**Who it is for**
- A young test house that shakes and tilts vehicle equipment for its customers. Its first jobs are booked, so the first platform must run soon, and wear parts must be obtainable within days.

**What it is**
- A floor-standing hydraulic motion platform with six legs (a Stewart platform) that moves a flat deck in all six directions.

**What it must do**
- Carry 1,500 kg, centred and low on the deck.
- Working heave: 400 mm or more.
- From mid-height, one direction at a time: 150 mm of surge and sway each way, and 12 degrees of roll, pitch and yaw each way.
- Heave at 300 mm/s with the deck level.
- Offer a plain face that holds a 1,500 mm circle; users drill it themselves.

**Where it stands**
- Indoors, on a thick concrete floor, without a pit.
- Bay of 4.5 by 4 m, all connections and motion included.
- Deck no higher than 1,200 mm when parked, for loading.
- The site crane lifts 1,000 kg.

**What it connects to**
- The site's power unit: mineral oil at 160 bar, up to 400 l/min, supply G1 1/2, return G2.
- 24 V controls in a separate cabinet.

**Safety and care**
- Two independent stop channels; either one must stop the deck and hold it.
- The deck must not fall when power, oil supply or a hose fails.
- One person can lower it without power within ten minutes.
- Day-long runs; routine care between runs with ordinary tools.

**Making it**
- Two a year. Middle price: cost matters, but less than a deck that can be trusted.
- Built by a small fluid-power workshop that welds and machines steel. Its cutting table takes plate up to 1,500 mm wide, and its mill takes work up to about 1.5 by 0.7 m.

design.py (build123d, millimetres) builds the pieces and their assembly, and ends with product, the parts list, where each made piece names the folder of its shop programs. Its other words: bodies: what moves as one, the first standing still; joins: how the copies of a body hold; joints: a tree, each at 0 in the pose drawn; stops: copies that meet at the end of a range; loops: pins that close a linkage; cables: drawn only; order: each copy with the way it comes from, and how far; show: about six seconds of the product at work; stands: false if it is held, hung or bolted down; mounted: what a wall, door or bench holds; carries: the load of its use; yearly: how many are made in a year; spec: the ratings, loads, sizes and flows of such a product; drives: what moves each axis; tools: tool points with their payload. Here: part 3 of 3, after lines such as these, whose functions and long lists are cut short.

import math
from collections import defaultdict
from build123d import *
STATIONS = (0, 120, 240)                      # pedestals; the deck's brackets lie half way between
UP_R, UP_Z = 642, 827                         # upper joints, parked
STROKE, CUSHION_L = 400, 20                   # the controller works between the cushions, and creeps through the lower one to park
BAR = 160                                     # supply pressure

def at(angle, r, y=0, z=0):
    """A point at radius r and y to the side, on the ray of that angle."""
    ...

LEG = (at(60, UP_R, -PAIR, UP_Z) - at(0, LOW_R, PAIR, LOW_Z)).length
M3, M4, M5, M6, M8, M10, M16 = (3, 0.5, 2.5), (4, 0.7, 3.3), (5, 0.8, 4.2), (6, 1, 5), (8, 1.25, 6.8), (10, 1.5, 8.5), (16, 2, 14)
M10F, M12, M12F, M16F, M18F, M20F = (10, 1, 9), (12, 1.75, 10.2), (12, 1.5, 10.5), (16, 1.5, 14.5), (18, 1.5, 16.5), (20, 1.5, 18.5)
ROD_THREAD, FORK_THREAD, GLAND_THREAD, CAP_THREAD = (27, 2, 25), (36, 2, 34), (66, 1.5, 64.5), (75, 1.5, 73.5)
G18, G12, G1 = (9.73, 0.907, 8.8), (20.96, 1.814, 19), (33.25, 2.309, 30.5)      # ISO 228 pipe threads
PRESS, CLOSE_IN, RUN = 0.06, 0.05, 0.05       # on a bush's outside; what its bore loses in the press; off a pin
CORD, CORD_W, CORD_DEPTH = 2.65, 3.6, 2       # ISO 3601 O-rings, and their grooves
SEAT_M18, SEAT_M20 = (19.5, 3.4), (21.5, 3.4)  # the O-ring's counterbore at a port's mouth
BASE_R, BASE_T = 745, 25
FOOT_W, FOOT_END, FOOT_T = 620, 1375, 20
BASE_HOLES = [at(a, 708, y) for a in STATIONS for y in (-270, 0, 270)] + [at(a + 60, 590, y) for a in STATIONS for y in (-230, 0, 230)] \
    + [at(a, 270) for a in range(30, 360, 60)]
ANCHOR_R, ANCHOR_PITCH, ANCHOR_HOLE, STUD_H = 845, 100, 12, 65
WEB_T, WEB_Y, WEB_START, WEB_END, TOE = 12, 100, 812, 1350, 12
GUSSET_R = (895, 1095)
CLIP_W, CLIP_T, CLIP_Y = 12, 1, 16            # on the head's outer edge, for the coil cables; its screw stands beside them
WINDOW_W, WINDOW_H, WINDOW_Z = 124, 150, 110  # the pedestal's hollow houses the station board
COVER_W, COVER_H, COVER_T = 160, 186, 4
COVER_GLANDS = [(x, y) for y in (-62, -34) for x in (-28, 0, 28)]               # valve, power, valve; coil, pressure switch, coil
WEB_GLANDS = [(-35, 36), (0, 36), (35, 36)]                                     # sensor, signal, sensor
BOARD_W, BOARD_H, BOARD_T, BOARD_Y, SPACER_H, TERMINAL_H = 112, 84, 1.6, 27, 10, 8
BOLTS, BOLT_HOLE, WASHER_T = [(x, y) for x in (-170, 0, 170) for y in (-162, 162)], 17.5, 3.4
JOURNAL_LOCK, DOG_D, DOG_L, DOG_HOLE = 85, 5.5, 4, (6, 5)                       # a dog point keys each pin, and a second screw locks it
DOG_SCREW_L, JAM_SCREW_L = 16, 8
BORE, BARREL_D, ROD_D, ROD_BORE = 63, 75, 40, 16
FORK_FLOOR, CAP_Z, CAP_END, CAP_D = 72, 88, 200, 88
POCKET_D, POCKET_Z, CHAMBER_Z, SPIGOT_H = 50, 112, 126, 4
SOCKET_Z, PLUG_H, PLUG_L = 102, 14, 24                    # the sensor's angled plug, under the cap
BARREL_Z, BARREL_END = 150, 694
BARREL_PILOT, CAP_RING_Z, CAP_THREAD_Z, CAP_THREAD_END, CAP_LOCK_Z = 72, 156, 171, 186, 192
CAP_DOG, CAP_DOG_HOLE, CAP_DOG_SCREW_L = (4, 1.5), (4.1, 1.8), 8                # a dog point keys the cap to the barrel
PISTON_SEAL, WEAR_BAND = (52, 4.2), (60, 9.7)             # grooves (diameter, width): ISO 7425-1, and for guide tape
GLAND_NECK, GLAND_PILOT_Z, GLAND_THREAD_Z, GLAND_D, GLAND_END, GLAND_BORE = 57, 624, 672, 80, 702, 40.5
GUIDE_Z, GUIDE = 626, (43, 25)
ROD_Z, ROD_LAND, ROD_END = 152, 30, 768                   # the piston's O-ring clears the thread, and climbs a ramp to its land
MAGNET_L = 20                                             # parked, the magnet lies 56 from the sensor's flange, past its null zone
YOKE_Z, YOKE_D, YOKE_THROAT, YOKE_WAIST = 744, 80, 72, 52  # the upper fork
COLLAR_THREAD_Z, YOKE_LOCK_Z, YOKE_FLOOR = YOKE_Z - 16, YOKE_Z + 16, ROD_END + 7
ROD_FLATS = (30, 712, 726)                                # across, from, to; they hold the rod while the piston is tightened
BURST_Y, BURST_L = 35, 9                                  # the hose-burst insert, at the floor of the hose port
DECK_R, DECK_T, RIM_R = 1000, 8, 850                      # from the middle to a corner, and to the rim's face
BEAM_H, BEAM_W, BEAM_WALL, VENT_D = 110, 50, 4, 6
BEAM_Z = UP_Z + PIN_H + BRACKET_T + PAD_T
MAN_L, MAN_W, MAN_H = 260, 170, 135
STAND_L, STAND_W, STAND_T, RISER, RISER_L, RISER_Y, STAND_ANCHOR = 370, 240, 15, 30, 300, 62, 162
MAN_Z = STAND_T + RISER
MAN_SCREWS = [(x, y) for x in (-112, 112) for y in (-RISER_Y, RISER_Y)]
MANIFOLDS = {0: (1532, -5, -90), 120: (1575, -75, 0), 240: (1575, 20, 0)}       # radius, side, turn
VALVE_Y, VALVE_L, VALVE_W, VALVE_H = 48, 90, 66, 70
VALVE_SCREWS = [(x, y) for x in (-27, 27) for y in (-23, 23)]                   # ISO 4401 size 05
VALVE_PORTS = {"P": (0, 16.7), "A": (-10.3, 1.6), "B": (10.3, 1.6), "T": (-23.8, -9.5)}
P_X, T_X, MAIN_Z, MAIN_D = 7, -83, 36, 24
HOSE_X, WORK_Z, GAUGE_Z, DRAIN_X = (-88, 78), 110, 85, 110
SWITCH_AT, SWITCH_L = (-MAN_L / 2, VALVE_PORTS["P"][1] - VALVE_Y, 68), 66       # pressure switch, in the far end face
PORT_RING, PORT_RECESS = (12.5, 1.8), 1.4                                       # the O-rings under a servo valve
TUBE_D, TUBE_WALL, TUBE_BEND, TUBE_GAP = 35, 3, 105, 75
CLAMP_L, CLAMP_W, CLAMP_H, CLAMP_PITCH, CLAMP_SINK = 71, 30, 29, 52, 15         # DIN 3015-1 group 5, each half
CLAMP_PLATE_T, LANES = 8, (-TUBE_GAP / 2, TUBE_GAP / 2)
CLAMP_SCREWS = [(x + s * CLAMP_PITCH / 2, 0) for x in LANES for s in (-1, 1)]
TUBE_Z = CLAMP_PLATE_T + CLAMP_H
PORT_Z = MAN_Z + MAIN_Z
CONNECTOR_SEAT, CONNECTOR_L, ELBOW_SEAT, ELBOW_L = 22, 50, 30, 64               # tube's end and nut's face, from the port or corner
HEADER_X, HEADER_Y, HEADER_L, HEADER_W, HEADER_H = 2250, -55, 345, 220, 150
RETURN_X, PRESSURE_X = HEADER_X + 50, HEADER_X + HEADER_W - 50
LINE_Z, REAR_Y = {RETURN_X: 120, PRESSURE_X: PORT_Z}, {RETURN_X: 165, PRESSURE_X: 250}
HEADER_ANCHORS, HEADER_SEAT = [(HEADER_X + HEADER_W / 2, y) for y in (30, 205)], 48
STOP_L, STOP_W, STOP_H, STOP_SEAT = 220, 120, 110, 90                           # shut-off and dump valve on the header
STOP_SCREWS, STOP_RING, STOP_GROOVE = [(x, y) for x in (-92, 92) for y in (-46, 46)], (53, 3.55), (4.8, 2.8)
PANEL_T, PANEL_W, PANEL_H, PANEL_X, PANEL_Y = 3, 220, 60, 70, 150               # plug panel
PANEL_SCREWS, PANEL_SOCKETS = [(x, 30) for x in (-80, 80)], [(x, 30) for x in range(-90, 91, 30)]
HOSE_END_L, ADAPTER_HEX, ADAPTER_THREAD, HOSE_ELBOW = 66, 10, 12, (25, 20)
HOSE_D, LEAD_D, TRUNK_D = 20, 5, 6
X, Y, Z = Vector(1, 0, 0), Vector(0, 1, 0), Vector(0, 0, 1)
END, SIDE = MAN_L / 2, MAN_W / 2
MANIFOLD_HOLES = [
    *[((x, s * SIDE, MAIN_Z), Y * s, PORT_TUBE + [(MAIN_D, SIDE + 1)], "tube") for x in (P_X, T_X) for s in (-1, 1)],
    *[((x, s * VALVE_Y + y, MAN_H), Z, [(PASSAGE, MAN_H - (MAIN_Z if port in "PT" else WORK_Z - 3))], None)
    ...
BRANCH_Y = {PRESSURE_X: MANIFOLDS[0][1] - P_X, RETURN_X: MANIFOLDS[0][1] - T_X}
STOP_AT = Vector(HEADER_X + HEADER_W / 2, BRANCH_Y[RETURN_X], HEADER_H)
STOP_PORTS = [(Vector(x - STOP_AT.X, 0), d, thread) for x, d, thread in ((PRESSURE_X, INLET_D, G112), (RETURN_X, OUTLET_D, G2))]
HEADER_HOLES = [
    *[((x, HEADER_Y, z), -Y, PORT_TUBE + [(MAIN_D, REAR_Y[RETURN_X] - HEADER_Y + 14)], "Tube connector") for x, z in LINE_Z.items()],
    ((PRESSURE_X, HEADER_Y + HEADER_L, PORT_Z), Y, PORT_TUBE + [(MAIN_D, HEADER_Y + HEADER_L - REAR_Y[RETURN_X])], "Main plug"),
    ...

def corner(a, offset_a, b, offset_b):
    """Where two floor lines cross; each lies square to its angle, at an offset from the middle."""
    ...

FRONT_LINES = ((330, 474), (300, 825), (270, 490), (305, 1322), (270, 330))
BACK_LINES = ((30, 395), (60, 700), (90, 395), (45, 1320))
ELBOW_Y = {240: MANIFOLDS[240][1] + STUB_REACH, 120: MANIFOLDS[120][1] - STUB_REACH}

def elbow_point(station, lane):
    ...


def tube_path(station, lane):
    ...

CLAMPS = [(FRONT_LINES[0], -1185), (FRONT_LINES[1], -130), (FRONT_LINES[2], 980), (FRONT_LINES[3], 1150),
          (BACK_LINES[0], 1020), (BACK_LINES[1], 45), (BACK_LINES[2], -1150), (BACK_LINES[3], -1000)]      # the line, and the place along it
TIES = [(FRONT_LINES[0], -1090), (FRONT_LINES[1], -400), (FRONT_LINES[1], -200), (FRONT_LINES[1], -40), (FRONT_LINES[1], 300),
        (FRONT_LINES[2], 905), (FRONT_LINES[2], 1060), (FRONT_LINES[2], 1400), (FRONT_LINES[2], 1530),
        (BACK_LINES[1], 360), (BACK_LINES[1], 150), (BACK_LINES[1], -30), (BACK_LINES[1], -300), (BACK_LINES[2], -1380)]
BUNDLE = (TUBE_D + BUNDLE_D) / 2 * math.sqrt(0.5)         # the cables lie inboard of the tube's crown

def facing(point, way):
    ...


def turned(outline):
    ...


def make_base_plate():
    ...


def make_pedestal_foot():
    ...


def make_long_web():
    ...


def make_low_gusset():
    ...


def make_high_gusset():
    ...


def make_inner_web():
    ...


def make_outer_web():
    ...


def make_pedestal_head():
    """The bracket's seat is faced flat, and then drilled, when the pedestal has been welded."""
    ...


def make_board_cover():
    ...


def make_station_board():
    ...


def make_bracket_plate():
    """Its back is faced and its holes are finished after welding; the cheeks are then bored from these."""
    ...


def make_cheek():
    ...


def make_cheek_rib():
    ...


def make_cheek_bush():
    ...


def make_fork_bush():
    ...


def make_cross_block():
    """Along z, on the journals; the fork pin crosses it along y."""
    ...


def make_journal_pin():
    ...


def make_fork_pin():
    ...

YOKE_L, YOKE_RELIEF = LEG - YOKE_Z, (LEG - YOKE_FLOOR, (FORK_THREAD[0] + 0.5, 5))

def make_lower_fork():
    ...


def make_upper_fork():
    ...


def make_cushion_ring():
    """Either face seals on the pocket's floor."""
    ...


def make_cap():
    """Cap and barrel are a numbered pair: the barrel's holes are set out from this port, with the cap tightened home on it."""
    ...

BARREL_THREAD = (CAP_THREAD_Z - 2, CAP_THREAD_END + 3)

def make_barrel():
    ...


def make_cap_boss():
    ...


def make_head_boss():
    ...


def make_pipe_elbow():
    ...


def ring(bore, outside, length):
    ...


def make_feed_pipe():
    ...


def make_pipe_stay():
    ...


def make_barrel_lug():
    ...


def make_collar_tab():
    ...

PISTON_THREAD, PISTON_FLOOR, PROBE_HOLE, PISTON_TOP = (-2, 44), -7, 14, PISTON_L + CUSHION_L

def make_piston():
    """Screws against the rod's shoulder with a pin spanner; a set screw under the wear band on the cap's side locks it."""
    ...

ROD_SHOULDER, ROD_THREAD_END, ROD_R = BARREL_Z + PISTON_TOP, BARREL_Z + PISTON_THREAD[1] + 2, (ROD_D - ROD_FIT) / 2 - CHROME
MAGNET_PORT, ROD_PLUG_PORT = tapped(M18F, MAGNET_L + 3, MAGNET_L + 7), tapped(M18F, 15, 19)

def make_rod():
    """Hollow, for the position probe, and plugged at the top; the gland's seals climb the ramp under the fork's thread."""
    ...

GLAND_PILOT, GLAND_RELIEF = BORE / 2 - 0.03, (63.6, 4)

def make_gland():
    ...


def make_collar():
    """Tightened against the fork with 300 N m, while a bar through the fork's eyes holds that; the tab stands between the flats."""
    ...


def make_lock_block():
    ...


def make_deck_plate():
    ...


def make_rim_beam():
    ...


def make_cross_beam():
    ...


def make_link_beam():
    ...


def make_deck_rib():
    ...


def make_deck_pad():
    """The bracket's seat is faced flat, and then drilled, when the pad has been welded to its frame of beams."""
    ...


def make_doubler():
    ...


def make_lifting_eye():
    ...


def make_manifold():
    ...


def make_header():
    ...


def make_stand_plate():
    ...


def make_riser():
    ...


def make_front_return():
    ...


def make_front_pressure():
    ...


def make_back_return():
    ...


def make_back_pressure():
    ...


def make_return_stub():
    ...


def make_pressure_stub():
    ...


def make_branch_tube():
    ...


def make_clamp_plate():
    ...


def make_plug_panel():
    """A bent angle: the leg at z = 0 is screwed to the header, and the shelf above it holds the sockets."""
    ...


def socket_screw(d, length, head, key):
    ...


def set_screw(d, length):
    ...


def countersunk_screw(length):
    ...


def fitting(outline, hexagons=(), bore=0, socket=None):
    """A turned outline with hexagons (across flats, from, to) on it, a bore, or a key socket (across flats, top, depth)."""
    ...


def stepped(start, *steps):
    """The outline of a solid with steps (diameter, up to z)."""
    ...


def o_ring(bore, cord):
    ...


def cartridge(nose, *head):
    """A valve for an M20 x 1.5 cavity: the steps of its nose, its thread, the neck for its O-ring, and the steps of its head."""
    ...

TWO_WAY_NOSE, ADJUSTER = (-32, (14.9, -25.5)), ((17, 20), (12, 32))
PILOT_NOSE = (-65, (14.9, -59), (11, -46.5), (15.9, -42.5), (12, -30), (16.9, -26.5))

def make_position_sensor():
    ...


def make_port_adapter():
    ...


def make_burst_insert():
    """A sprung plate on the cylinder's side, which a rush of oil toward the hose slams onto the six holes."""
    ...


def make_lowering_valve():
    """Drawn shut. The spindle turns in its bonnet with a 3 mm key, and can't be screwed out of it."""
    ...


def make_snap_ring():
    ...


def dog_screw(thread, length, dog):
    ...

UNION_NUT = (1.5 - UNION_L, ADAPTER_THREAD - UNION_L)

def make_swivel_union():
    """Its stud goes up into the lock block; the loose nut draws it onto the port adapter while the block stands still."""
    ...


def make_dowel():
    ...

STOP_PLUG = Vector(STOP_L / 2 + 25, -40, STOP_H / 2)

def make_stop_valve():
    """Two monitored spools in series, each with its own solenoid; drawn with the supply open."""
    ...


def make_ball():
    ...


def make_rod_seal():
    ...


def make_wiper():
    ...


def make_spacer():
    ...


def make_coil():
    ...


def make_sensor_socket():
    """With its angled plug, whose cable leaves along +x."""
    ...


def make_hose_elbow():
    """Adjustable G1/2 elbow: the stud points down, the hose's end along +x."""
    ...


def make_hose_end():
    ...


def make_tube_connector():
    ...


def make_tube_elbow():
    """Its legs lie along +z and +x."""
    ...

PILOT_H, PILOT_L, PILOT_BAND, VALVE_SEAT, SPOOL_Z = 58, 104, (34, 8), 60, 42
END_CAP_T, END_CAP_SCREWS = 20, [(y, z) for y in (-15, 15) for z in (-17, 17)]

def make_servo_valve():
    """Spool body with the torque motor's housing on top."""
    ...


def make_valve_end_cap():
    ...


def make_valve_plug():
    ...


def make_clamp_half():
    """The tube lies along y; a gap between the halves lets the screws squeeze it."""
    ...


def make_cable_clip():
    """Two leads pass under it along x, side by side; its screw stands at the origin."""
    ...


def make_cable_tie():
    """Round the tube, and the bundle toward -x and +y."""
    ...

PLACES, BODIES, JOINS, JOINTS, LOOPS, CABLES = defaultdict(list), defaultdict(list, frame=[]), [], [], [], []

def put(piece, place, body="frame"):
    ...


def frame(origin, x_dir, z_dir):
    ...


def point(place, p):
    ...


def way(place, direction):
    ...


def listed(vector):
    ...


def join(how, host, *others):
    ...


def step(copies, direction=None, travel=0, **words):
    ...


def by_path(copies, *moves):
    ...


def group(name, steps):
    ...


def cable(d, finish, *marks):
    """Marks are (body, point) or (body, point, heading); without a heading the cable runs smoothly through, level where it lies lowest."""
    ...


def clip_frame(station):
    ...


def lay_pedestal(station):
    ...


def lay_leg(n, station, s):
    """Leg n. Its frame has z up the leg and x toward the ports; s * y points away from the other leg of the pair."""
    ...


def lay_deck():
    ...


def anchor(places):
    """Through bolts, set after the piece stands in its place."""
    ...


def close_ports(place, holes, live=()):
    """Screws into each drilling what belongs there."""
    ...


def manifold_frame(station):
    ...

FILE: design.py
def lay_manifold(station):
    place, side = manifold_frame(station), -1 if station == 120 else 1
    block = put("Manifold", place)
    closing, fitted = close_ports(place, MANIFOLD_HOLES, [Y * side])
    steps = [step(block), *closing, step([put("Riser", place * Pos(0, s * RISER_Y, -RISER / 2)) for s in (-1, 1)], -Z, 30),
             step(put("Stand plate", place * Pos(0, 0, -MAN_Z)), -Z, 30),
             step([put("Stand screw", place * facing((x, y, -MAN_Z), -Z)) for x, y in MAN_SCREWS], -Z, 80)]
    for s in (-1, 1):
        valve_at = place * Pos(0, s * VALVE_Y, MAN_H)
        valve, name = [step(put("Servo valve", valve_at))], f"valve {station} {s}"
        for cap_at in [valve_at * frame((e * VALVE_L / 2, 0, SPOOL_Z), Y, X * e) for e in (-1, 1)]:
            valve += [step(put("Valve end cap", cap_at), way(cap_at, Z), 30),
                      step([put("End cap screw", cap_at * Pos(y, z, END_CAP_T - 5)) for y, z in END_CAP_SCREWS], way(cap_at, Z), 40)]
        valve.append(step([put("Port O-ring", valve_at * Pos(x, y, PORT_RECESS / 2)) for x, y in VALVE_PORTS.values()], -Z, 10))
        steps += [group(name, valve), step("@" + name, Z, 60),
                  step([put("Valve screw", valve_at * Pos(x, y, VALVE_SEAT)) for x, y in VALVE_SCREWS], Z, 160),
                  step(put("Valve plug", valve_at * facing((PILOT_L / 2, 0, VALVE_H + 30), X)), way(place, X), 30)]
    ends = {s: [place * Pos(x, s * (SIDE + HOSE_ELBOW[0]), WORK_Z + HOSE_ELBOW[1]) for x in HOSE_X] for s in (-1, 1)}
    name, out = f"manifold {station}", way(place, Y * -side)
    order = [group(name, steps), by_path("@" + name, out * 30, Z * 300)]
    for e in (-1, 1):
        foot = place * Pos(e * STAND_ANCHOR, 0, -MAN_Z)
        order += [by_path(put(piece, foot * Pos(0, 0, z)), Z * lift, way(place, X * e) * 60) for piece, z, lift in (("Anchor stud", 0, 22), ("Anchor nut", STAND_T, 52))]
    order.append(step([put("Hose end", end) for pair in ends.values() for end in pair], Z, 30))
    return order, [fitted[x, side * SIDE, MAIN_Z] for x in (T_X, P_X)], ends


def lay_tubes(connectors):
    """The header, and the tubes that run from it to each manifold's connectors."""
    header = put("Header", Location())
    closing, fitted = close_ports(Location(), HEADER_HOLES)
    order = [group("header", [step(header), *closing, step(put("Plug panel", PANEL_AT), X, 30),
                              step([put("Panel screw", PANEL_AT * Pos(x, y, PANEL_T)) for x, y in PANEL_SCREWS], X, 80),
                              step([put("Panel socket", place) for place in SOCKETS], Z, 60),
                              step([put("Socket nut", place * Pos(0, 0, -PANEL_T - 3)) for place in SOCKETS], -Z, 30)]),
             step("@header", Z, 200), *anchor([Vector(x, y, HEADER_SEAT) for x, y in HEADER_ANCHORS]),
             group("stop valve", [step(put("Stop valve", Pos(*STOP_AT))),
                                  step([put("Header O-ring", Pos(*STOP_AT + p + Z * STOP_GROOVE[1] / 2)) for p, *_ in STOP_PORTS], -Z, 10)]),
             step("@stop valve", Z, 60), step([put("Stop valve screw", Pos(*STOP_AT) * Pos(x, y, STOP_SEAT)) for x, y in STOP_SCREWS], Z, 140)]
    clamps = [(240 if line in FRONT_LINES else 120, Rot(0, 0, line[0]) * Pos(line[1] + TUBE_GAP / 2, along)) for line, along in CLAMPS]
    order += [step([put("Clamp plate", place) for _, place in clamps], Z, 60),
              step([put("Plate anchor", place * Pos(x, 0, CLAMP_PLATE_T)) for _, place in clamps for x in LANES], Z, 60)]
    runs, ends, caps = {}, [], []
    for station, word, lanes in ((240, "Front", (0, 1)), (120, "Back", (1, 0))):
        for lane in lanes:
            line = ("return", "pressure")[lane]
            x, path, turn = (RETURN_X, PRESSURE_X)[lane], tube_path(station, lane), elbow_point(station, lane)
            inward, back = at(station, -1), at(station, 0, -math.copysign(1, ELBOW_Y[station]))
            run, elbow = put(f"{word} {line}", Location()), put("Tube elbow", frame(turn, back, inward))
            stub = put(f"{line.capitalize()} stub", facing(turn + back * ELBOW_SEAT, back))
            # A nut presses each cutting ring into its tube, and can be undone again
            join("crimp", run, elbow, fitted[(x, HEADER_Y, LINE_Z[x]) if station == 240 else (HEADER_X, REAR_Y[x], LINE_Z[x])])
            join("crimp", stub, elbow, connectors[station][lane])
            seats, name = [place * Pos(LANES[lane], 0, TUBE_Z) for owner, place in clamps if owner == station], f"{word.lower()} {line} line"
            lower, upper = ([put("Clamp half", seat * Rot(angle, 0, 0)) for seat in seats] for angle in (180, 0))
            join("clamp", run, *lower, *upper)
            order += [group(name, [step(run), step(lower, -Z, 30)]), by_path("@" + name, (path[-2] - path[-1]).normalized() * 30, Z * 300)]
            caps += upper
            ends += [by_path(elbow, -inward * 36, Z * 200), by_path(stub, back * 36, Z * 200)]
            runs[station, lane] = run
    for lane, x in enumerate((RETURN_X, PRESSURE_X)):
        branch = put("Branch tube", facing((HEADER_X - CONNECTOR_SEAT, BRANCH_Y[x], PORT_Z), -X))
        join("crimp", branch, fitted[HEADER_X, BRANCH_Y[x], PORT_Z], connectors[0][lane])
        order.append(by_path(branch, -X * 30, Z * 200))
    screws = [put("Clamp screw", place * Pos(x, y, TUBE_Z + CLAMP_H - CLAMP_SINK)) for _, place in clamps for x, y in CLAMP_SCREWS]
    ties = [put("Cable tie", Rot(0, 0, a) * frame((offset, along, TUBE_Z), X, -Y)) for (a, offset), along in TIES]
    for (line, _), tie in zip(TIES, ties):
        join("tie", runs[240 if line in FRONT_LINES else 120, 0], tie)
    return order + ends + [step(caps, Z, 60), step(screws, Z, 80), step(ties, in_place="tied")]


PANEL_AT = frame((HEADER_X + HEADER_W, PANEL_Y, 0), Y, X)
SOCKETS = [PANEL_AT * facing((x, 10 + PANEL_X, z + 5), Y) for x, z in PANEL_SOCKETS]

ORDER = [step(put("Base plate", Location())), step([put("Base anchor", Pos(p.X, p.Y, BASE_T)) for p in BASE_HOLES], Z, 50)]
for station in STATIONS:
    ORDER += lay_pedestal(station)
MANIFOLD_LAYOUT = {station: lay_manifold(station) for station in STATIONS}
ORDER += lay_tubes({station: layout[1] for station, layout in MANIFOLD_LAYOUT.items()})
ORDER += [entry for layout in MANIFOLD_LAYOUT.values() for entry in layout[0]]
LEGS = {(station, s): lay_leg(n, station, s) for n, (station, s) in enumerate([(a, s) for a in STATIONS for s in (-1, 1)], 1)}
ORDER += [entry for leg in LEGS.values() for entry in leg["steps"]] + lay_deck()
ORDER += [entry for key in ("pinning", "hoses") for leg in LEGS.values() for entry in leg[key]]


# ================================================================ hoses and cables
def fixed(place, *points):
    return [("frame", point(place, p)) for p in points]


SPARE_R = 35


def into_board(mouth, terminal):
    """Through a gland, and in a loop inside the pedestal to a terminal of the station board."""
    inward, station = way(mouth, -Z), math.degrees(math.atan2(mouth.position.Y, mouth.position.X))
    radial = at(round(station / 120) * 120, 1)
    end = radial * (GUSSET_R[1] + WEB_T / 2 - SPACER_H - BOARD_T - TERMINAL_H) + Z.cross(radial) * terminal[0] + Z * (FOOT_T + WINDOW_Z + BOARD_Y + terminal[1])
    marks = [("frame", point(mouth, (0, 0, 30)), inward), ("frame", point(mouth, (0, 0, -18)), inward)]
    if inward.dot(radial) < 0:
        start = mouth.position + radial * (end - radial * 22 - mouth.position).dot(radial)
        across = end - radial * 22 - start
        marks += [("frame", start, inward), ("frame", start + across / 2 - radial * across.length / 2, across)]
    else:                                         # a spare turn lets the cover come out with its board
        centre = mouth.position + radial * 70 + Z * SPARE_R
        marks += [("frame", centre + (radial * math.sin(t) - Z * math.cos(t)) * SPARE_R + Z.cross(radial) * 1.5 * t, radial * math.cos(t) + Z * math.sin(t))
                  for t in (k * math.pi / 2 for k in range(6))]
    return marks + [("frame", end - radial * 22, radial), ("frame", end, radial)]


def backward(marks):
    return [(body, p, *[-heading for heading in rest]) for body, p, *rest in marks[::-1]]


def along_tube(lines, first, start, slot):
    """With the bundle on the return tube: through its ties and over its clamps."""
    marks, sense = [], 1 if lines is FRONT_LINES else -1
    for k, (a, offset) in list(enumerate(lines))[first:]:
        spots = [(along, 0) for line, along in TIES if line == lines[k]] + [(along, 22) for line, along in CLAMPS if line == lines[k]]
        nudge = at(72 * slot, 5.4)
        marks += [("frame", at(a, offset - BUNDLE + nudge.X, along, TUBE_Z + BUNDLE + nudge.Y + lift), at(a, 0, sense))
                  for along, lift in sorted(spots, reverse=sense < 0) if k > first or sense * along >= sense * start]
        if k + 1 < len(lines):
            marks.append(("frame", corner(a, offset - BUNDLE + nudge.X, lines[k + 1][0], lines[k + 1][1] - BUNDLE + nudge.X) + Z * (BUNDLE + nudge.Y + 6)))
    return marks


def to_panel(k, *points):
    socket = SOCKETS[k + 1].position
    lane = socket.X + 45 + 7 * k
    return fixed(Location(), *points, (lane, socket.Y + (-70 if k < 5 else 70), 6)) + [("frame", socket - Z * 45, Z), ("frame", socket - Z * 20, Z)]


TERMINALS = {"valve": (40, -29), "coil": (24, -29), "power": (-9, -29), "pressure": (8, -29), "sensor": (36, 29), "signal": (0, 29)}
PLATE_RUN = [(-107, -240), (90, -295), (305, -270), (455, -350)]                  # signal cables lie loose on the base plate
SPARE_LOOP = [(765, 120, 26), (795, 290, 25), (860, 385, 52), (935, 470, 76), (985, 555, 64), (1030, 625, 6), (1060, 720, 3), (1075, 830, 3), (1035, 835, 3),
              (1015, 730, 3), (985, 625, 8), (945, 555, 64), (880, 470, 76), (780, 400, 42), (690, 320, 29), (530, 225, 28), (400, 110, 28), (335, 0, 28)]
# Radius and height along the cap hose and the rod hose: from a manifold that stands lengthwise, and from the inner and the outer side of one that stands across.
# Each hose is 50 longer, or more, than any mix of strokes needs; one set of arches serves all four legs of the lengthwise manifolds
HOSE_ARCHES = {0: ([(1480, 430), (1365, 610), (1165, 655)], [(1605, 415), (1410, 610), (1160, 665)]),
               -1: ([(1485, 440), (1400, 610), (1180, 640)], [(1475, 440), (1375, 625), (1150, 640)]),
               1: ([(1625, 430), (1490, 620), (1210, 640)], [(1615, 440), (1470, 655), (1180, 655)])}
SWITCH_RUNS = {0: [(1470, 232, 105), (1415, 195, 80), (1385, 70, 60), (1320, 5, 65)], 120: [(1330, -85, 102), (1270, -15, 88)], 240: [(1270, -5, 88)]}
CURL_R, CURL_AT, GREY_CABLE = 20, 75, "#85857f plastic"
for station in STATIONS:
    place, block_at, clip_at, turn = Rot(0, 0, station), manifold_frame(station), clip_frame(station), MANIFOLDS[station][2]
    on_cover = [place * facing((GUSSET_R[1] + WEB_T / 2 + COVER_T, y, FOOT_T + WINDOW_Z + z), X) for y, z in COVER_GLANDS]
    on_web = [place * facing((GUSSET_R[0] - WEB_T / 2, y, FOOT_T + z), -X) for y, z in WEB_GLANDS]
    terminal = lambda name, s=1: (s * TERMINALS[name][0], TERMINALS[name][1])
    for s in (-1, 1):
        leg = LEGS[station, s]
        # on every leg: port A to the cap, port B to the rod side
        for start, end, heights in zip(MANIFOLD_LAYOUT[station][2][s], leg["ends"], HOSE_ARCHES[s if turn else 0]):
            a, b = ((place.inverse() * p).position.Y for p in (start, end))
            arch = [(r, a + share * (b - a), z) for (r, z), share in zip(heights, (0.1, 0.4, 0.75))]
            cable(HOSE_D, "black rubber", ("frame", point(start, (0, 0, HOSE_END_L - 30)), Z), ("frame", point(start, (0, 0, HOSE_END_L + 10)), Z), *fixed(place, *arch),
                  *[(leg["body"], point(end, (0, 0, HOSE_END_L + z)), way(end, -Z)) for z in (10, -30)])
        coil = leg["coil"]
        curl = [(leg["body"], point(coil, (-CURL_AT - CURL_R * math.sin(t), s * 1.5 * t, 16 + CURL_R * (math.cos(t) - 1))), way(coil, (-math.cos(t), 0, -math.sin(t))))
                for t in (k * math.pi / 2 for k in range(5))]
        cable(LEAD_D, GREY_CABLE, (leg["body"], point(coil, (-28, 0, 16)), way(coil, -X)), *curl,
              *fixed(place, (1085, s * 130, 415), (1108, s * 45, 368)),
              *[("frame", point(clip_at, (e * CLIP_W, s * LEAD_D / 2 - CLIP_Y, LEAD_D / 2)), way(clip_at, X)) for e in (-1, 1)],
              *fixed(place, (1180, s * 20, 170)), *into_board(on_cover[4 + s], terminal("coil", s)))
        socket = leg["socket"]
        cable(3, "black rubber", *[(leg["body"], point(socket, (0, 0, z)), way(socket, Z)) for z in (17 - CAP_D / 2, -9)])
        cable(LEAD_D, "black rubber", (leg["body"], point(socket, (PLUG_L, 0, PLUG_H)), way(socket, X)),
              *fixed(place, (795, s * 45, 335), (785, s * 10, 262), (760, s * 12, 170), (752, s * 28, 95)), *into_board(on_web[1 + s], terminal("sensor", s)))
        plug, lane = block_at * facing((PILOT_L / 2 + 52, s * VALVE_Y, MAN_H + VALVE_H + 30), X), 7 * (s > 0)
        round_block = [(138 + lane, 0.4 * s * VALVE_Y - 45, 195), (142 + lane, -96 - lane, 115), (142 + lane, -102 - lane, 10), (95, -104 - lane, 3 - RISER)]
        round_block += [(-165, -104 - lane, 3 - RISER)] if station else []
        round_block = [(x, -y if station == 120 else y, z) for x, y, z in round_block]
        cable(LEAD_D, GREY_CABLE, ("frame", point(plug, (0, 0, -20)), way(plug, Z)), ("frame", point(plug, (0, 0, 8)), way(plug, Z)), *fixed(block_at, *round_block),
              *fixed(place, (1385 - lane, (20 if station == 120 else -42) + s * 6, 27), (1340, s * 16, 26), (1200, s * 26, 55)),
              *into_board(on_cover[1 + s], terminal("valve", s)))
    switch = block_at * facing(SWITCH_AT, -X)
    cable(LEAD_D, GREY_CABLE, ("frame", point(switch, (0, 0, SWITCH_L)), way(switch, Z)), *fixed(place, *SWITCH_RUNS[station]), *into_board(on_cover[4], terminal("pressure")))
    side = 1 if station == 240 else -1
    power = backward(into_board(on_cover[1], terminal("power"))) + fixed(place, (1215, 0, 50), (1310, 0, 34), (1362, side * 15, 40), (1368, side * 110, 27), (1366, side * 280, 25))
    signal = backward(into_board(on_web[1], terminal("signal"))) + fixed(place, (770, 0, 36))
    under_tubes = lambda k: ((2000, -215 - 7 * k, 6), (HEADER_X + HEADER_W, -150 - 7 * k, 4))
    if station == 0:
        power += fixed(place, (1420, -400, 30)) + along_tube(FRONT_LINES, 2, 1500, 0) + to_panel(0, *under_tubes(0))
        signal += fixed(place, (730, -120, 29), (755, -300, 29), (810, -420, 30)) + along_tube(FRONT_LINES, 2, 900, 1) + to_panel(1, *under_tubes(1))
    elif station == 240:
        power += fixed(place, (1330, 345, 22), (1260, 400, 50)) + along_tube(FRONT_LINES, 0, -1200, 2) + to_panel(2, *under_tubes(2))
        signal += fixed(place, *SPARE_LOOP) + fixed(Location(), *[(x, y, 28) for x, y in PLATE_RUN], (600, -520, 45)) \
            + along_tube(FRONT_LINES, 1, 290, 3) + to_panel(3, *under_tubes(3))
    else:
        power += fixed(place, (1330, -335, 22), (1180, -352, 45)) + along_tube(BACK_LINES, 0, 1100, 0) \
            + to_panel(5, (1730, 160, 60), (1880, 165, 58), (1960, 240, 64), (2080, 335, 5), (HEADER_X + HEADER_W, 345, 4))
        signal += fixed(Location(), (-360, 420, 28), (-430, 100, 28), (-380, -150, 28), (-263, -205, 28), *[(x, y + 12, 28) for x, y in PLATE_RUN], (607, -508, 45)) \
            + along_tube(FRONT_LINES, 1, 290, 4) + to_panel(4, *under_tubes(4))
    cable(TRUNK_D, "black rubber", *power)
    cable(TRUNK_D, "black rubber", *signal)
plug, socket = STOP_AT + STOP_PLUG, SOCKETS[0].position
cable(TRUNK_D, "black rubber", ("frame", plug, X), ("frame", plug + Vector(40, -15, -45), -Z), ("frame", Vector(socket.X + 10, socket.Y - 55, 40), -Z),
      ("frame", Vector(socket.X + 5, socket.Y - 28, 8), Y), ("frame", socket - Z * 45, Z), ("frame", socket - Z * 20, Z))


if __name__ == "__main__":
    def copies(piece, shape):
        return [place * shape for place in PLACES[piece]]

    assembly = Compound(children=[
        *copies("Base plate", make_base_plate()),  # Base plate
        *copies("Pedestal foot", make_pedestal_foot()),  # Pedestal foot
        *copies("Long web", make_long_web()),  # Long web
        *copies("Inner web", make_inner_web()),  # Inner web
        *copies("Outer web", make_outer_web()),  # Outer web
        *copies("Low gusset", make_low_gusset()),  # Low gusset
        *copies("High gusset", make_high_gusset()),  # High gusset
        *copies("Pedestal head", make_pedestal_head()),  # Pedestal head
        *copies("Board cover", make_board_cover()),  # Board cover
        *copies("Station board", make_station_board()),  # Station board
        *copies("Bracket plate", make_bracket_plate()),  # Bracket plate
        *copies("Cheek", make_cheek()),  # Cheek
        *copies("Cheek rib", make_cheek_rib()),  # Cheek rib
        *copies("Cheek bush", make_cheek_bush()),  # Cheek bush
        *copies("Cross block", make_cross_block()),  # Cross block
        *copies("Journal pin", make_journal_pin()),  # Journal pin
        *copies("Fork pin", make_fork_pin()),  # Fork pin
        *copies("Fork bush", make_fork_bush()),  # Fork bush
        *copies("Lower fork", make_lower_fork()),  # Lower fork
        *copies("Upper fork", make_upper_fork()),  # Upper fork
        *copies("Cap", make_cap()),  # Cap
        *copies("Barrel", make_barrel()),  # Barrel
        *copies("Cap boss", make_cap_boss()),  # Cap boss
        *copies("Head boss", make_head_boss()),  # Head boss
        *copies("Pipe elbow", make_pipe_elbow()),  # Pipe elbow
        *copies("Feed pipe", make_feed_pipe()),  # Feed pipe
        *copies("Pipe stay", make_pipe_stay()),  # Pipe stay
        *copies("Barrel lug", make_barrel_lug()),  # Barrel lug
        *copies("Piston", make_piston()),  # Piston
        *copies("Rod", make_rod()),  # Rod
        *copies("Gland", make_gland()),  # Gland
        *copies("Cushion ring", make_cushion_ring()),  # Cushion ring
        *copies("Collar", make_collar()),  # Collar
        *copies("Collar tab", make_collar_tab()),  # Collar tab
        *copies("Lock block", make_lock_block()),  # Lock block
        *copies("Deck plate", make_deck_plate()),  # Deck plate
        *copies("Rim beam", make_rim_beam()),  # Rim beam
        *copies("Cross beam", make_cross_beam()),  # Cross beam
        *copies("Link beam", make_link_beam()),  # Link beam
        *copies("Deck rib", make_deck_rib()),  # Deck rib
        *copies("Deck pad", make_deck_pad()),  # Deck pad
        *copies("Doubler", make_doubler()),  # Doubler
        *copies("Lifting eye", make_lifting_eye()),  # Lifting eye
        *copies("Manifold", make_manifold()),  # Manifold
        *copies("Header", make_header()),  # Header
        *copies("Stand plate", make_stand_plate()),  # Stand plate
        *copies("Riser", make_riser()),  # Riser
        *copies("Front return", make_front_return()),  # Front return
        *copies("Front pressure", make_front_pressure()),  # Front pressure
        *copies("Back return", make_back_return()),  # Back return
        *copies("Back pressure", make_back_pressure()),  # Back pressure
        *copies("Return stub", make_return_stub()),  # Return stub
        *copies("Pressure stub", make_pressure_stub()),  # Pressure stub
        *copies("Branch tube", make_branch_tube()),  # Branch tube
        *copies("Clamp plate", make_clamp_plate()),  # Clamp plate
        *copies("Plug panel", make_plug_panel()),  # Plug panel
        *copies("Anchor stud", turned(stepped(0, (M10[0], STUD_H)))),  # Anchor stud
        *copies("Anchor nut", fitting(stepped(0, (21.8, 2)), [(15, 2, 10)], M10[0])),  # Anchor nut
        *copies("Base anchor", countersunk_screw(BASE_T)),  # Base anchor
        *copies("Plate anchor", countersunk_screw(CLAMP_PLATE_T)),  # Plate anchor
        *copies("Bracket bolt", socket_screw(16, 35, 24, 14)),  # Bracket bolt
        *copies("Wedge washer", ring(17, 25.4, WASHER_T)),  # Wedge washer
        *copies("Dowel", make_dowel()),  # Dowel
        *copies("Fork screw", socket_screw(8, 30, 13, 6)),  # Fork screw
        *copies("Valve screw", socket_screw(6, 70, 10, 5)),  # Valve screw
        *copies("Stop valve screw", socket_screw(12, 110, 18, 10)),  # Stop valve screw
        *copies("Panel screw", socket_screw(6, 14, 10, 5)),  # Panel screw
        *copies("Cover screw", socket_screw(5, 12, 8.5, 4)),  # Cover screw
        *copies("Clip screw", socket_screw(5, 10, 8.5, 4)),  # Clip screw
        *copies("Board screw", socket_screw(3, 6, 5.5, 2.5)),  # Board screw
        *copies("Stand screw", countersunk_screw(60)),  # Stand screw
        *copies("Pin set screw", dog_screw(M8, DOG_SCREW_L, (DOG_D, DOG_L))),  # Pin set screw
        *copies("Pin lock screw", set_screw(8, JAM_SCREW_L)),  # Pin lock screw
        *copies("Bleed screw", set_screw(8, 8)),  # Bleed screw
        *copies("Collar set screw", set_screw(6, 16)),  # Collar set screw
        *copies("Piston set screw", set_screw(6, 16)),  # Piston set screw
        *copies("Cap set screw", dog_screw(M6, CAP_DOG_SCREW_L, CAP_DOG)),  # Cap set screw
        *copies("Gland set screw", socket_screw(6, 10, 10, 5)),  # Gland set screw
        *copies("Bleed ball", make_ball()),  # Bleed ball
        *copies("Grease nipple", fitting([(0, -5.5), (3, -5.5), (3, 0), (3.4, 0), (3.4, 3), (2.6, 3), (0, 0.5)], [(7, 0, 0.5)])),  # Grease nipple
        *copies("Cone nipple", fitting([(0, -5.5), (3, -5.5), (3, 3), (2.2, 4), (2.2, 6), (3.25, 7.5), (3.25, 8.5), (2, 10), (0, 10)], [(7, 0, 3)])),  # Cone nipple
        *copies("Rod O-ring", o_ring(29, CORD)),  # Rod O-ring
        *copies("Cap O-ring", o_ring(71, CORD)),  # Cap O-ring
        *copies("Sensor O-ring", o_ring(15, CORD)),  # Sensor O-ring
        *copies("Cartridge O-ring", o_ring(17, CORD)),  # Cartridge O-ring
        *copies("Port O-ring", o_ring(*PORT_RING)),  # Port O-ring
        *copies("Header O-ring", o_ring(*STOP_RING)),  # Header O-ring
        *copies("Gland O-ring", o_ring(57, 3.5)),  # Gland O-ring
        *copies("Piston seal", ring(PISTON_SEAL[0], BORE + 1.2, PISTON_SEAL[1] - 0.2)),  # Piston seal
        *copies("Wear band", ring(WEAR_BAND[0], BORE - RUN, WEAR_BAND[1] - 0.2)),  # Wear band
        *copies("Guide band", ring(ROD_D + 0.02, GUIDE[0], GUIDE[1] - 0.2)),  # Guide band
        *copies("Rod seal", make_rod_seal()),  # Rod seal
        *copies("Wiper", make_wiper()),  # Wiper
        *copies("Snap ring", make_snap_ring()),  # Snap ring
        *copies("Rod plug", fitting(stepped(-12, (M18F[0], 0), (24, 4)), socket=(8, 4, 7))),  # Rod plug
        *copies("Position magnet", fitting(stepped(-MAGNET_L, (M18F[0], 0)), [(21, 0, 5)], 12)),  # Position magnet
        *copies("Position sensor", make_position_sensor()),  # Position sensor
        *copies("Sensor socket", make_sensor_socket()),  # Sensor socket
        *copies("Port adapter", make_port_adapter()),  # Port adapter
        *copies("Burst valve", make_port_adapter()),  # Burst valve
        *copies("Burst insert", make_burst_insert()),  # Burst insert
        *copies("Lowering valve", make_lowering_valve()),  # Lowering valve
        *copies("Swivel union", make_swivel_union()),  # Swivel union
        *copies("Hose elbow", make_hose_elbow()),  # Hose elbow
        *copies("Hose end", make_hose_end()),  # Hose end
        *copies("Lock valve", fitting(cartridge((*TWO_WAY_NOSE, (15, -25)), (13, 52), (24, 60), (10, 63)), [(24, 0, 10)])),  # Lock valve
        *copies("Lock coil", make_coil()),  # Lock coil
        *copies("Shock valve", fitting(cartridge(TWO_WAY_NOSE, (25, 12)), socket=(10, 12, 7))),  # Shock valve
        *copies("Servo valve", make_servo_valve()),  # Servo valve
        *copies("Valve end cap", make_valve_end_cap()),  # Valve end cap
        *copies("End cap screw", socket_screw(5, 25, 8.5, 4)),  # End cap screw
        *copies("Valve plug", make_valve_plug()),  # Valve plug
        *copies("Relief valve", fitting(cartridge(TWO_WAY_NOSE, *ADJUSTER), [(24, 0, 12)])),  # Relief valve
        *copies("Cap relief valve", fitting(cartridge(TWO_WAY_NOSE, *ADJUSTER), [(24, 0, 12)])),  # Cap relief valve
        *copies("Rod lock", fitting(cartridge(PILOT_NOSE, *ADJUSTER), [(24, 0, 12)])),  # Rod lock
        *copies("Stop valve", make_stop_valve()),  # Stop valve
        *copies("Test point", fitting(stepped(-10, (M18F[0], 0), (14, 18), (19, 36)), [(22, 0, 7)])),  # Test point
        *copies("Cap test point", fitting(stepped(-8, (G18[0], 0), (12, 14), (17, 30)), [(17, 0, 7)])),  # Cap test point
        *copies("Pressure switch", fitting(stepped(-10.5, (M16F[0], 0), (23, 42), (15, SWITCH_L)), [(24, 0, 14)])),  # Pressure switch
        *copies("Gauge plug", fitting(stepped(-8, (G18[0], 0), (14, 3)), socket=(5, 3, 5))),  # Gauge plug
        *copies("Port plug", fitting(stepped(-10.5, (M16F[0], 0), (22, 4)), socket=(8, 4, 7))),  # Port plug
        *copies("Flush plug", fitting(stepped(-10, (M12F[0], 0)), socket=(6, 0, 5))),  # Flush plug
        *copies("Main plug", fitting(stepped(-16, (G1[0], 0)), [(46, 0, 10)])),  # Main plug
        *copies("Tube connector", make_tube_connector()),  # Tube connector
        *copies("Tube elbow", make_tube_elbow()),  # Tube elbow
        *copies("Clamp half", make_clamp_half()),  # Clamp half
        *copies("Clamp screw", socket_screw(6, 50, 10, 5)),  # Clamp screw
        *copies("Cable tie", make_cable_tie()),  # Cable tie
        *copies("Cable clip", make_cable_clip()),  # Cable clip
        *copies("Cable gland", fitting(stepped(-8, (M12F[0], 0), (12, 6), (16, 20)), [(15, 0, 3.5)], TRUNK_D + 0.5)),  # Cable gland
        *copies("Board spacer", make_spacer()),  # Board spacer
        *copies("Panel socket", fitting(stepped(-20, (14, -9), (M16F[0], 0), (16, 18)), [(19, 0, 4)])),  # Panel socket
        *copies("Socket nut", fitting(stepped(0, (18, 3)), [(19, 0, 3)], M16F[0])),  # Socket nut
    ])


S235, S355, C45, ALLOY = "mild steel S235", "structural steel S355", "steel C45", "alloy steel 42CrMo4"
BRONZE, ALUMINIUM, STAINLESS = "phosphor bronze", "aluminium 6061-T6", "stainless steel 304"
BLACK, ORANGE = "#1c1c1f paint", "#d8431a paint"
LOCK = "double-blocking solenoid poppet valve M20 x 1.5, normally closed and tight both ways, 60 l/min, 350 bar, 24 V 19 W"
SERVO = "two-stage servo valve ISO 4401 size 05, 40 l/min at 35 bar a land, 210 bar, 100 mA, sprung to A-T and P-B when it has no pilot pressure"
CARTRIDGE_THREAD = (M20F, -SEAT_M20[1], -11)
PUSH, PULL = (round(BAR / 10 * math.pi / 4 * (BORE ** 2 - d ** 2)) for d in (0, ROD_D))      # N


def male(thread, start, end):
    return {"male": True, "d": thread[0], "pitch": thread[1], "from": [0, 0, start], "to": [0, 0, end]}


def female(thread, start, end):
    return {**male(thread, start, end), "male": False}


def made(piece, material, finish, *threads):
    return {piece: {"folder": piece.lower().replace(" ", "_"), "material": material, "finish": finish, **({"threads": threads} if threads else {})}}


def bought(name, finish, *threads, material="steel C45", **words):
    return {"bought": name, "finish": finish, "material": material, **({"threads": threads} if threads else {}), **words}


def pose(seconds, heave, surge=0, sway=0, roll=0, pitch=0, yaw=0):
    """The six strokes that take the deck there."""
    move = Pos(surge, sway, UP_Z + heave) * Rot(roll, pitch, yaw) * Pos(0, 0, -UP_Z)
    strokes = [(point(move, leg["high"]) - leg["place"].position).length - LEG for leg in LEGS.values()]
    return {"move": {f"leg {n}.slide": round(stroke, 1) + 0 for n, stroke in enumerate(strokes, 1)}, "seconds": seconds}

def valve_port(port):
    return point(manifold_frame(0), (VALVE_PORTS[port][0], VALVE_Y + VALVE_PORTS[port][1], MAN_H - 5))


def oil(inlet, outlet, bar):
    return {"of": "oil", "bar": bar, "in": listed(inlet), "out": listed(outlet), "bore": 8}


ADAPTER_THREADS = [male(G12, 0, -ADAPTER_THREAD), male(G12, ADAPTER_HEX, ADAPTER_HEX + ADAPTER_THREAD)]

product = {
    "name": "Hydraulic Stewart motion platform",
    "yearly": 2,
    "pieces": {
        **made("Base plate", S235, "oiled steel"),
        **made("Pedestal foot", S235, BLACK),
        **made("Long web", S235, BLACK),
        **made("Inner web", S235, BLACK),
        **made("Outer web", S235, BLACK),
        **made("Low gusset", S235, BLACK),
        **made("High gusset", S235, BLACK),
        **made("Pedestal head", S235, BLACK),
        **made("Board cover", S235, BLACK),
        **made("Station board", "FR4", "green plastic"),
        **made("Bracket plate", S355, BLACK),
        **made("Cheek", S355, BLACK),
        **made("Cheek rib", S355, BLACK),
        **made("Cheek bush", BRONZE, "bronze"),
        **made("Cross block", ALLOY, "blackened steel"),
        **made("Journal pin", ALLOY, "steel"),
        **made("Fork pin", ALLOY, "steel"),
        **made("Fork bush", BRONZE, "bronze"),
        **made("Lower fork", S355, ORANGE),
        **made("Upper fork", S355, ORANGE, female(FORK_THREAD, YOKE_L, YOKE_RELIEF[0] + YOKE_RELIEF[1][1])),
        **made("Cap", S355, ORANGE, female(CAP_THREAD, CAP_THREAD_END, CAP_THREAD_Z), female(M18F, POCKET_Z + SEAT_M18[1], CHAMBER_Z)),
        **made("Barrel", S355, ORANGE, female(GLAND_THREAD, BARREL_END, GLAND_THREAD_Z), male(CAP_THREAD, *BARREL_THREAD)),
        **made("Cap boss", S235, ORANGE),
        **made("Head boss", S235, ORANGE),
        **made("Pipe elbow", S235, ORANGE),
        **made("Feed pipe", S235, ORANGE),
        **made("Pipe stay", S235, ORANGE),
        **made("Barrel lug", S235, "grey paint"),
        **made("Piston", C45, "steel", female(ROD_THREAD, *PISTON_THREAD[::-1])),
        **made("Rod", ALLOY, "chrome", male(ROD_THREAD, ROD_Z, ROD_THREAD_END), male(FORK_THREAD, ROD_END, ROD_FLATS[2]),
               female(M18F, ROD_Z, ROD_Z + MAGNET_PORT[0][1]), female(M18F, ROD_END, ROD_END - ROD_PLUG_PORT[0][1])),
        **made("Gland", C45, ORANGE, male(GLAND_THREAD, GLAND_THREAD_Z, BARREL_END - GLAND_RELIEF[1])),
        **made("Cushion ring", BRONZE, "bronze"),
        **made("Collar", S355, ORANGE, female(FORK_THREAD, YOKE_Z, COLLAR_THREAD_Z)),
        **made("Collar tab", S235, ORANGE),
        **made("Lock block", C45, "zinc steel"),
        **made("Deck plate", S235, "#6b625c paint"),
        **made("Rim beam", S235, BLACK),
        **made("Cross beam", S235, BLACK),
        **made("Link beam", S235, BLACK),
        **made("Deck rib", S235, BLACK),
        **made("Deck pad", S235, BLACK),
        **made("Doubler", S235, BLACK),
        **made("Lifting eye", S235, BLACK),
        **made("Manifold", ALUMINIUM, "aluminium"),
        **made("Header", ALUMINIUM, "aluminium"),
        **made("Stand plate", S235, BLACK),
        **made("Riser", S235, BLACK),
        **made("Front return", S235, "zinc steel"),
        **made("Front pressure", S235, "zinc steel"),
        **made("Back return", S235, "zinc steel"),
        **made("Back pressure", S235, "zinc steel"),
        **made("Return stub", S235, "zinc steel"),
        **made("Pressure stub", S235, "zinc steel"),
        **made("Branch tube", S235, "zinc steel"),
        **made("Clamp plate", S235, "zinc steel"),
        **made("Plug panel", S235, BLACK),
        "Anchor stud": bought("wedge anchor M10, drawn from the floor up", "yellow zinc steel", male(M10, STUD_H, 0)),
        "Anchor nut": bought("flange nut DIN 6923 M10", "yellow zinc steel", female(M10, 0, 10)),
        "Base anchor": bought("countersunk anchor M10, drawn from the floor up", "blackened steel"),
        "Plate anchor": bought("countersunk anchor M10, drawn from the floor up", "zinc steel"),
        "Bracket bolt": {"bought": "ISO4762 M16x35", "finish": "blackened steel"},      # 150 N m
        "Wedge washer": bought("wedge-locking washer pair M16, 17 x 25.4 x 3.4", "blackened steel"),
        "Dowel": {"bought": "ISO2338 16x32"},
        # Fork screws, set screws and the piston go on with medium thread locker.
        "Fork screw": {"bought": "ISO4762 M8x30", "finish": ORANGE},
        "Valve screw": {"bought": "ISO4762 M6x70"},
        "Stop valve screw": {"bought": "ISO4762 M12x110"},
        "Panel screw": {"bought": "ISO4762 M6x14"},
        "Cover screw": {"bought": "ISO4762 M5x12", "finish": "blackened steel"},
        "Clip screw": {"bought": "ISO4762 M5x10"},
        "Board screw": {"bought": "ISO4762 M3x6"},
        "Stand screw": {"bought": "ISO10642 M10x60"},
        "Pin set screw": bought("dog-point set screw ISO 4028 M8 x 16", "blackened steel", male(M8, 0, DOG_L - DOG_SCREW_L)),
        "Pin lock screw": {"bought": "ISO4026 M8x8", "finish": "blackened steel"},
        "Bleed screw": {"bought": "ISO4026 M8x8"},
        "Collar set screw": {"bought": "ISO4026 M6x16", "finish": "blackened steel"},
        "Piston set screw": {"bought": "ISO4026 M6x16"},
        "Cap set screw": bought("dog-point set screw ISO 4028 M6 x 8", ORANGE, male(M6, 0, CAP_DOG[1] - CAP_DOG_SCREW_L)),
        "Gland set screw": {"bought": "ISO4762 M6x10", "finish": ORANGE},
        "Bleed ball": {"bought": "BALL 6"},
        "Grease nipple": bought("funnel grease nipple DIN 3405 M6", "blackened steel", male(M6, 0, -5.5)),
        "Cone nipple": bought("grease nipple DIN 71412 A M6", "zinc steel", male(M6, 0, -5.5)),
        "Rod O-ring": {"bought": "ORING 29x2.65", "material": "rubber NBR"},
        "Cap O-ring": {"bought": "ORING 71x2.65", "material": "rubber NBR"},
        "Sensor O-ring": {"bought": "ORING 15x2.65", "material": "rubber NBR"},
        "Cartridge O-ring": {"bought": "ORING 17x2.65", "material": "rubber NBR"},
        "Port O-ring": {"bought": "ORING 12.5x1.8", "material": "rubber NBR"},
        "Header O-ring": {"bought": "ORING 53x3.55", "material": "rubber NBR"},
        "Gland O-ring": {"bought": "ORING 57x3.5", "material": "rubber NBR"},
        "Piston seal": bought("piston seal 63 x 52 x 4.2, glide ring on an NBR expander, 400 bar", "blue rubber", material="rubber NBR"),
        "Wear band": bought("guide tape 1.5 x 9.5, cut for a 63 bore", "brown plastic", material="PTFE", flexible=True),
        "Guide band": bought("guide tape 1.5 x 25, cut for a 40 rod", "brown plastic", material="PTFE", flexible=True),
        "Rod seal": bought("rod seal 40 x 50 x 7.5, polyurethane U-cup", "blue rubber", material="TPU"),
        "Wiper": bought("wiper ring 40 x 48 x 5", "black rubber", material="rubber NBR"),
        "Snap ring": bought("snap ring SB 55, a circlip without lugs for a bore", "blackened steel", material="spring steel", flexible=True),
        "Rod plug": bought("sealing plug M18 x 1.5 with a captive NBR ring, 400 bar", "zinc steel", male(M18F, 0, -12)),
        "Position magnet": bought("ring magnet in the inner end of an M18 x 1.5 brass holder", "brass", male(M18F, 0, -MAGNET_L), material="brass C360", grams=30),
        "Position sensor": bought("magnetostrictive position sensor, 410 mm stroke, 51 mm null zone, 24 V 2 W, 350 bar", "stainless steel",
                                  male(M18F, SEAT_M18[1], 13), material=STAINLESS, grams=300),
        "Sensor socket": bought("M8 bulkhead socket on an M12 x 1.5 thread, with its keyed angled plug, 4 poles", "black plastic", male(M12F, 0, -9), material="brass C360", grams=25),
        "Port adapter": bought("male adapter G1/2 with a 60 degree cone, 350 bar", "zinc steel", *ADAPTER_THREADS),
        "Burst valve": bought("hose-burst valve in a male adapter G1/2, shuts at 65 l/min outward but for a 0.5 mm bleed, 350 bar", "zinc steel", *ADAPTER_THREADS),
        "Burst insert": bought("hose-burst valve, screw-in insert M18 x 1.5, shuts at 75 l/min outward, 350 bar", "steel", male(M18F, 0, -BURST_L)),
        "Lowering valve": bought("captive needle valve M10 x 1, 350 bar, 2.5 l/min at 15 bar when wide open", "zinc steel", male(M10F, 0, -8)),
        "Swivel union": bought("adapter G1/2, male stud to loose nut with a 60 degree cone, 350 bar", "zinc steel", male(G12, 0, ADAPTER_THREAD), female(G12, *UNION_NUT)),
        "Hose elbow": bought("adjustable elbow G1/2, 350 bar", "zinc steel", male(G12, 0, -ADAPTER_THREAD),
                         {**male(G12, 0, 0), "from": [HOSE_ELBOW[1], 0, HOSE_ELBOW[0]], "to": [HOSE_ELBOW[1] + ADAPTER_THREAD, 0, HOSE_ELBOW[0]]}),
        "Hose end": bought("crimped end with G1/2 swivel nut, for compact two-wire hose SAE 100R16 DN12, 275 bar, bend radius 90", "zinc steel", female(G12, 0, ADAPTER_THREAD)),
        "Lock valve": bought(LOCK, "zinc steel", male(*CARTRIDGE_THREAD), grams=150),
        "Lock coil": bought(LOCK, "black plastic", material="PA6-GF30", grams=220),
        "Shock valve": bought("differential-area relief cartridge M20 x 1.5, side to nose, 60 l/min, set to 90 bar", "zinc steel", male(*CARTRIDGE_THREAD), grams=100),
        "Servo valve": bought(SERVO, "aluminium", *[{**female(M5, 0, 0), "from": [e * VALVE_L / 2, y, SPOOL_Z + z], "to": [e * (VALVE_L / 2 - 13), y, SPOOL_Z + z]}
                                                    for e in (-1, 1) for y, z in END_CAP_SCREWS], material=ALUMINIUM, grams=1900),
        "Valve end cap": bought("spool end cap of the servo valve", "black paint", material=ALUMINIUM, grams=120),
        "End cap screw": {"bought": "ISO4762 M5x25", "finish": "blackened steel"},
        "Valve plug": bought("keyed plug MS3106 14S, 4 poles", "#6b5d3a paint", material=ALUMINIUM, grams=45),
        "Relief valve": bought("relief cartridge M20 x 1.5, nose to side, set to 210 bar", "zinc steel", male(*CARTRIDGE_THREAD), grams=130),
        "Cap relief valve": bought("direct-acting relief cartridge M20 x 1.5, nose to side, 60 l/min, set to 180 bar", "zinc steel", male(*CARTRIDGE_THREAD), grams=130),
        "Rod lock": bought("balanced poppet cartridge M20 x 1.5, normally closed and tight both ways, drained, piloted open at 40 bar or by its override screw, 60 l/min",
                           "zinc steel", male(*CARTRIDGE_THREAD), grams=180),
        "Stop valve": bought("two-channel shut-off and dump valve with spool switches and a 180 bar relief, 400 l/min, two solenoids 24 V 30 W", "dark grey paint",
                             *[{**female(thread, 0, 0), "from": listed(p + Z * STOP_H), "to": listed(p + Z * (STOP_H - 28))} for p, _, thread in STOP_PORTS],
                             material="ductile iron", grams=19000),
        "Test point": bought("test coupling M18 x 1.5 with cap", "zinc steel", male(M18F, 0, -10)),
        "Cap test point": bought("test coupling G1/8 with cap, 400 bar", "zinc steel", male(G18, 0, -8)),
        "Pressure switch": bought("pressure switch M16 x 1.5 with its keyed plug, closes at 120 bar and opens at 100, 24 V 4 A", "zinc steel", male(M16F, 0, -10.5), grams=110),
        "Gauge plug": bought("sealing plug G1/8", "yellow zinc steel", male(G18, 0, -8)),
        "Port plug": bought("sealing plug M16 x 1.5", "yellow zinc steel", male(M16F, 0, -10.5)),
        "Flush plug": bought("taper plug DIN 906 M12 x 1.5, with sealant", "yellow zinc steel", male(M12F, 0, -10)),
        "Main plug": bought("sealing plug G1", "zinc steel", male(G1, 0, -16)),
        "Tube connector": bought("steel cutting-ring connector 35L to G1, soft-sealed, 250 bar, with nut", "zinc steel", male(G1, 0, -17)),
        "Tube elbow": bought("steel cutting-ring elbow 35L, soft-sealed, 250 bar, with nuts", "zinc steel"),
        "Clamp half": bought("half of a tube clamp DIN 3015-1, group 5, 35 mm", "#1f7a5a plastic", material="PP"),
        "Clamp screw": {"bought": "ISO4762 M6x50"},
        "Cable tie": bought("cable tie 4.8", "black plastic", material="PA6"),
        "Cable clip": bought("one-sided steel clip for two 5 mm cables", "blackened steel", material="steel DC01"),
        "Cable gland": bought("cable gland M12 x 1.5, 3 to 6.5 mm", "black plastic", male(M12F, 0, -8), material="PA6"),
        "Board spacer": bought("hexagon spacer M3 x 10, male and female", "brass", male(M3, 0, -4), female(M3, SPACER_H, SPACER_H - 6), material="brass C360"),
        "Panel socket": bought("keyed panel socket M16 x 1.5, 12 poles, 3 A", "nickel", male(M16F, 0, -9), material="brass C360", grams=35),
        "Socket nut": bought("lock nut M16 x 1.5", "nickel", female(M16F, 0, 3), material="brass C360"),
    },
    "bodies": dict(BODIES),
    "joins": JOINS,
    # Each rod turns with its piston in the barrel, which gives the leg its spin.
    "joints": JOINTS,
    "loops": LOOPS,
    "stops": [{"joint": f"leg {n}.slide", "at": end, "between": [f"Piston-{n}", f"{piece}-{n}"]} for n in range(1, 7) for end, piece in ((0, "Cap"), (STROKE, "Gland"))],
    # A cylinder gives its pull and its push without a time limit; rated is the pull and peak the push
    # The brake: without current the lock valve shuts the cap side, and without supply pressure the rod lock shuts the rod side.
    "drives": [{"joint": f"leg {n}.slide", "by": [f"Barrel-{n}", f"Piston-{n}"], "rated": PULL, "peak": PUSH, "speed": 300, "brake": True} for n in range(1, 7)],
    "tools": [{"on": "Deck plate-1", "at": [0, 0, BEAM_Z + BEAM_H + DECK_T], "payload_kg": 1500}],
    # Power unit, control cabinet and guard fence stand apart; lines and cables end at the header.
    # Oil: 160 bar from the power unit > stop valve > header > floor tubes > manifold > servo valve.
    #   Port A > hose > burst insert > lock valve > cap. Beside both, the shock valve lets the shut cap chamber off into the hose at 90 bar.
    #     A centred spool shuts that hose off from the tank, so a 180 bar relief in the manifold lets it off into the return.
    #   Port B > rod lock > hose > burst valve > feed pipe > rod side, with a 210 bar relief on the cylinder's side of the rod lock.
    #   A servo valve hard over draws at most 71 l/min from the cap and 48 from the rod side, so neither burst valve trips on a sound hose.
    # Lowering without power: screw in the rod locks' overrides, then open the needles in turn. Each cap drains through its servo valve's A-T,
    #   at about 13 mm/s, and its test point shows when the pressure is gone. Needles and overrides are shut again before a restart.
    # Rail +24 V, 2 A a station, from the cabinet's supply > panel socket > power cable > station board (fuse F1).
    # Rails STOP A and STOP B, 24 V 1.4 A each, from the two channels of the cabinet's stop relay. Each holds one solenoid of the stop valve
    #   (its own cable) and one force-guided relay on every board: A > power cable > K1, B > signal cable > K2.
    #   Either channel alone shuts the supply off and dumps it, so that the rod locks close and the servo spools vent the cap hoses; it also
    #   drops the lock coils and K3. The stop valve's spool switches, and the break contacts of K1, K2 and K4 (CHECK), must close before a restart.
    # Lock coils, 0.8 A each: K1 > K2 > pressure switch (its own grey cable) > K4, all in series > a fuse and a suppressor each > grey coil cable.
    #   The switch drops the locks at 100 bar, while the servo valves still hold the load, and reports through the signal cable (READY).
    #   K4 hangs on the controller's output RELEASE, in the same cable. It is given when all three stations are READY and the valves follow,
    #   so a reset alone opens no lock.
    # The controller's watchdog has a contact in each stop channel, in series with the stop buttons. Both open when a leg strays from its command,
    #   released or not, or when a READY fails after release. The supply is then dumped as the locks drop: left on, it could pull a locked leg in
    #   through its shock valve, or feed a burst hose.
    # Position sensors, 24 V 0.1 A each, 4 to 20 mA out: black sensor cable > station board > signal cable > the controller's analogue inputs.
    # Servo valves, 100 mA each way: the cabinet's valve drivers > signal cable > relay K3 on the station board > grey valve cable.
    "cables": CABLES,
    "order": ORDER,
    "show": [pose(0.9, 290), pose(0.7, 290, pitch=16), pose(0.9, 290, roll=16), pose(1.2, 290, yaw=20), pose(1.1, 290, surge=200),
             pose(0.8, 290, sway=200), pose(1.3, 495), pose(1.7, 0)],
    "carries": [{"on": ["Deck plate-1", "Deck plate-2"], "newtons": 15000}],
    "stands": False,
    "mounted": [f"{piece}-{n + 1}" for piece in ("Base anchor", "Plate anchor", "Anchor stud") for n in range(len(PLACES[piece]))],
    "spec": {"grams": 1500000,
             "volts": 24,
             "mates": [["Stop valve-1", "G1 1/2"], ["Stop valve-1", "G2"]],
             "loads": [{"in": "Barrel-1", "bar": BAR}],
             "flows": [oil(STOP_AT + STOP_PORTS[0][0] + Z * STOP_SEAT, valve_port("P"), BAR), oil(valve_port("T"), STOP_AT + STOP_PORTS[1][0] + Z * STOP_SEAT, 10)]},
}
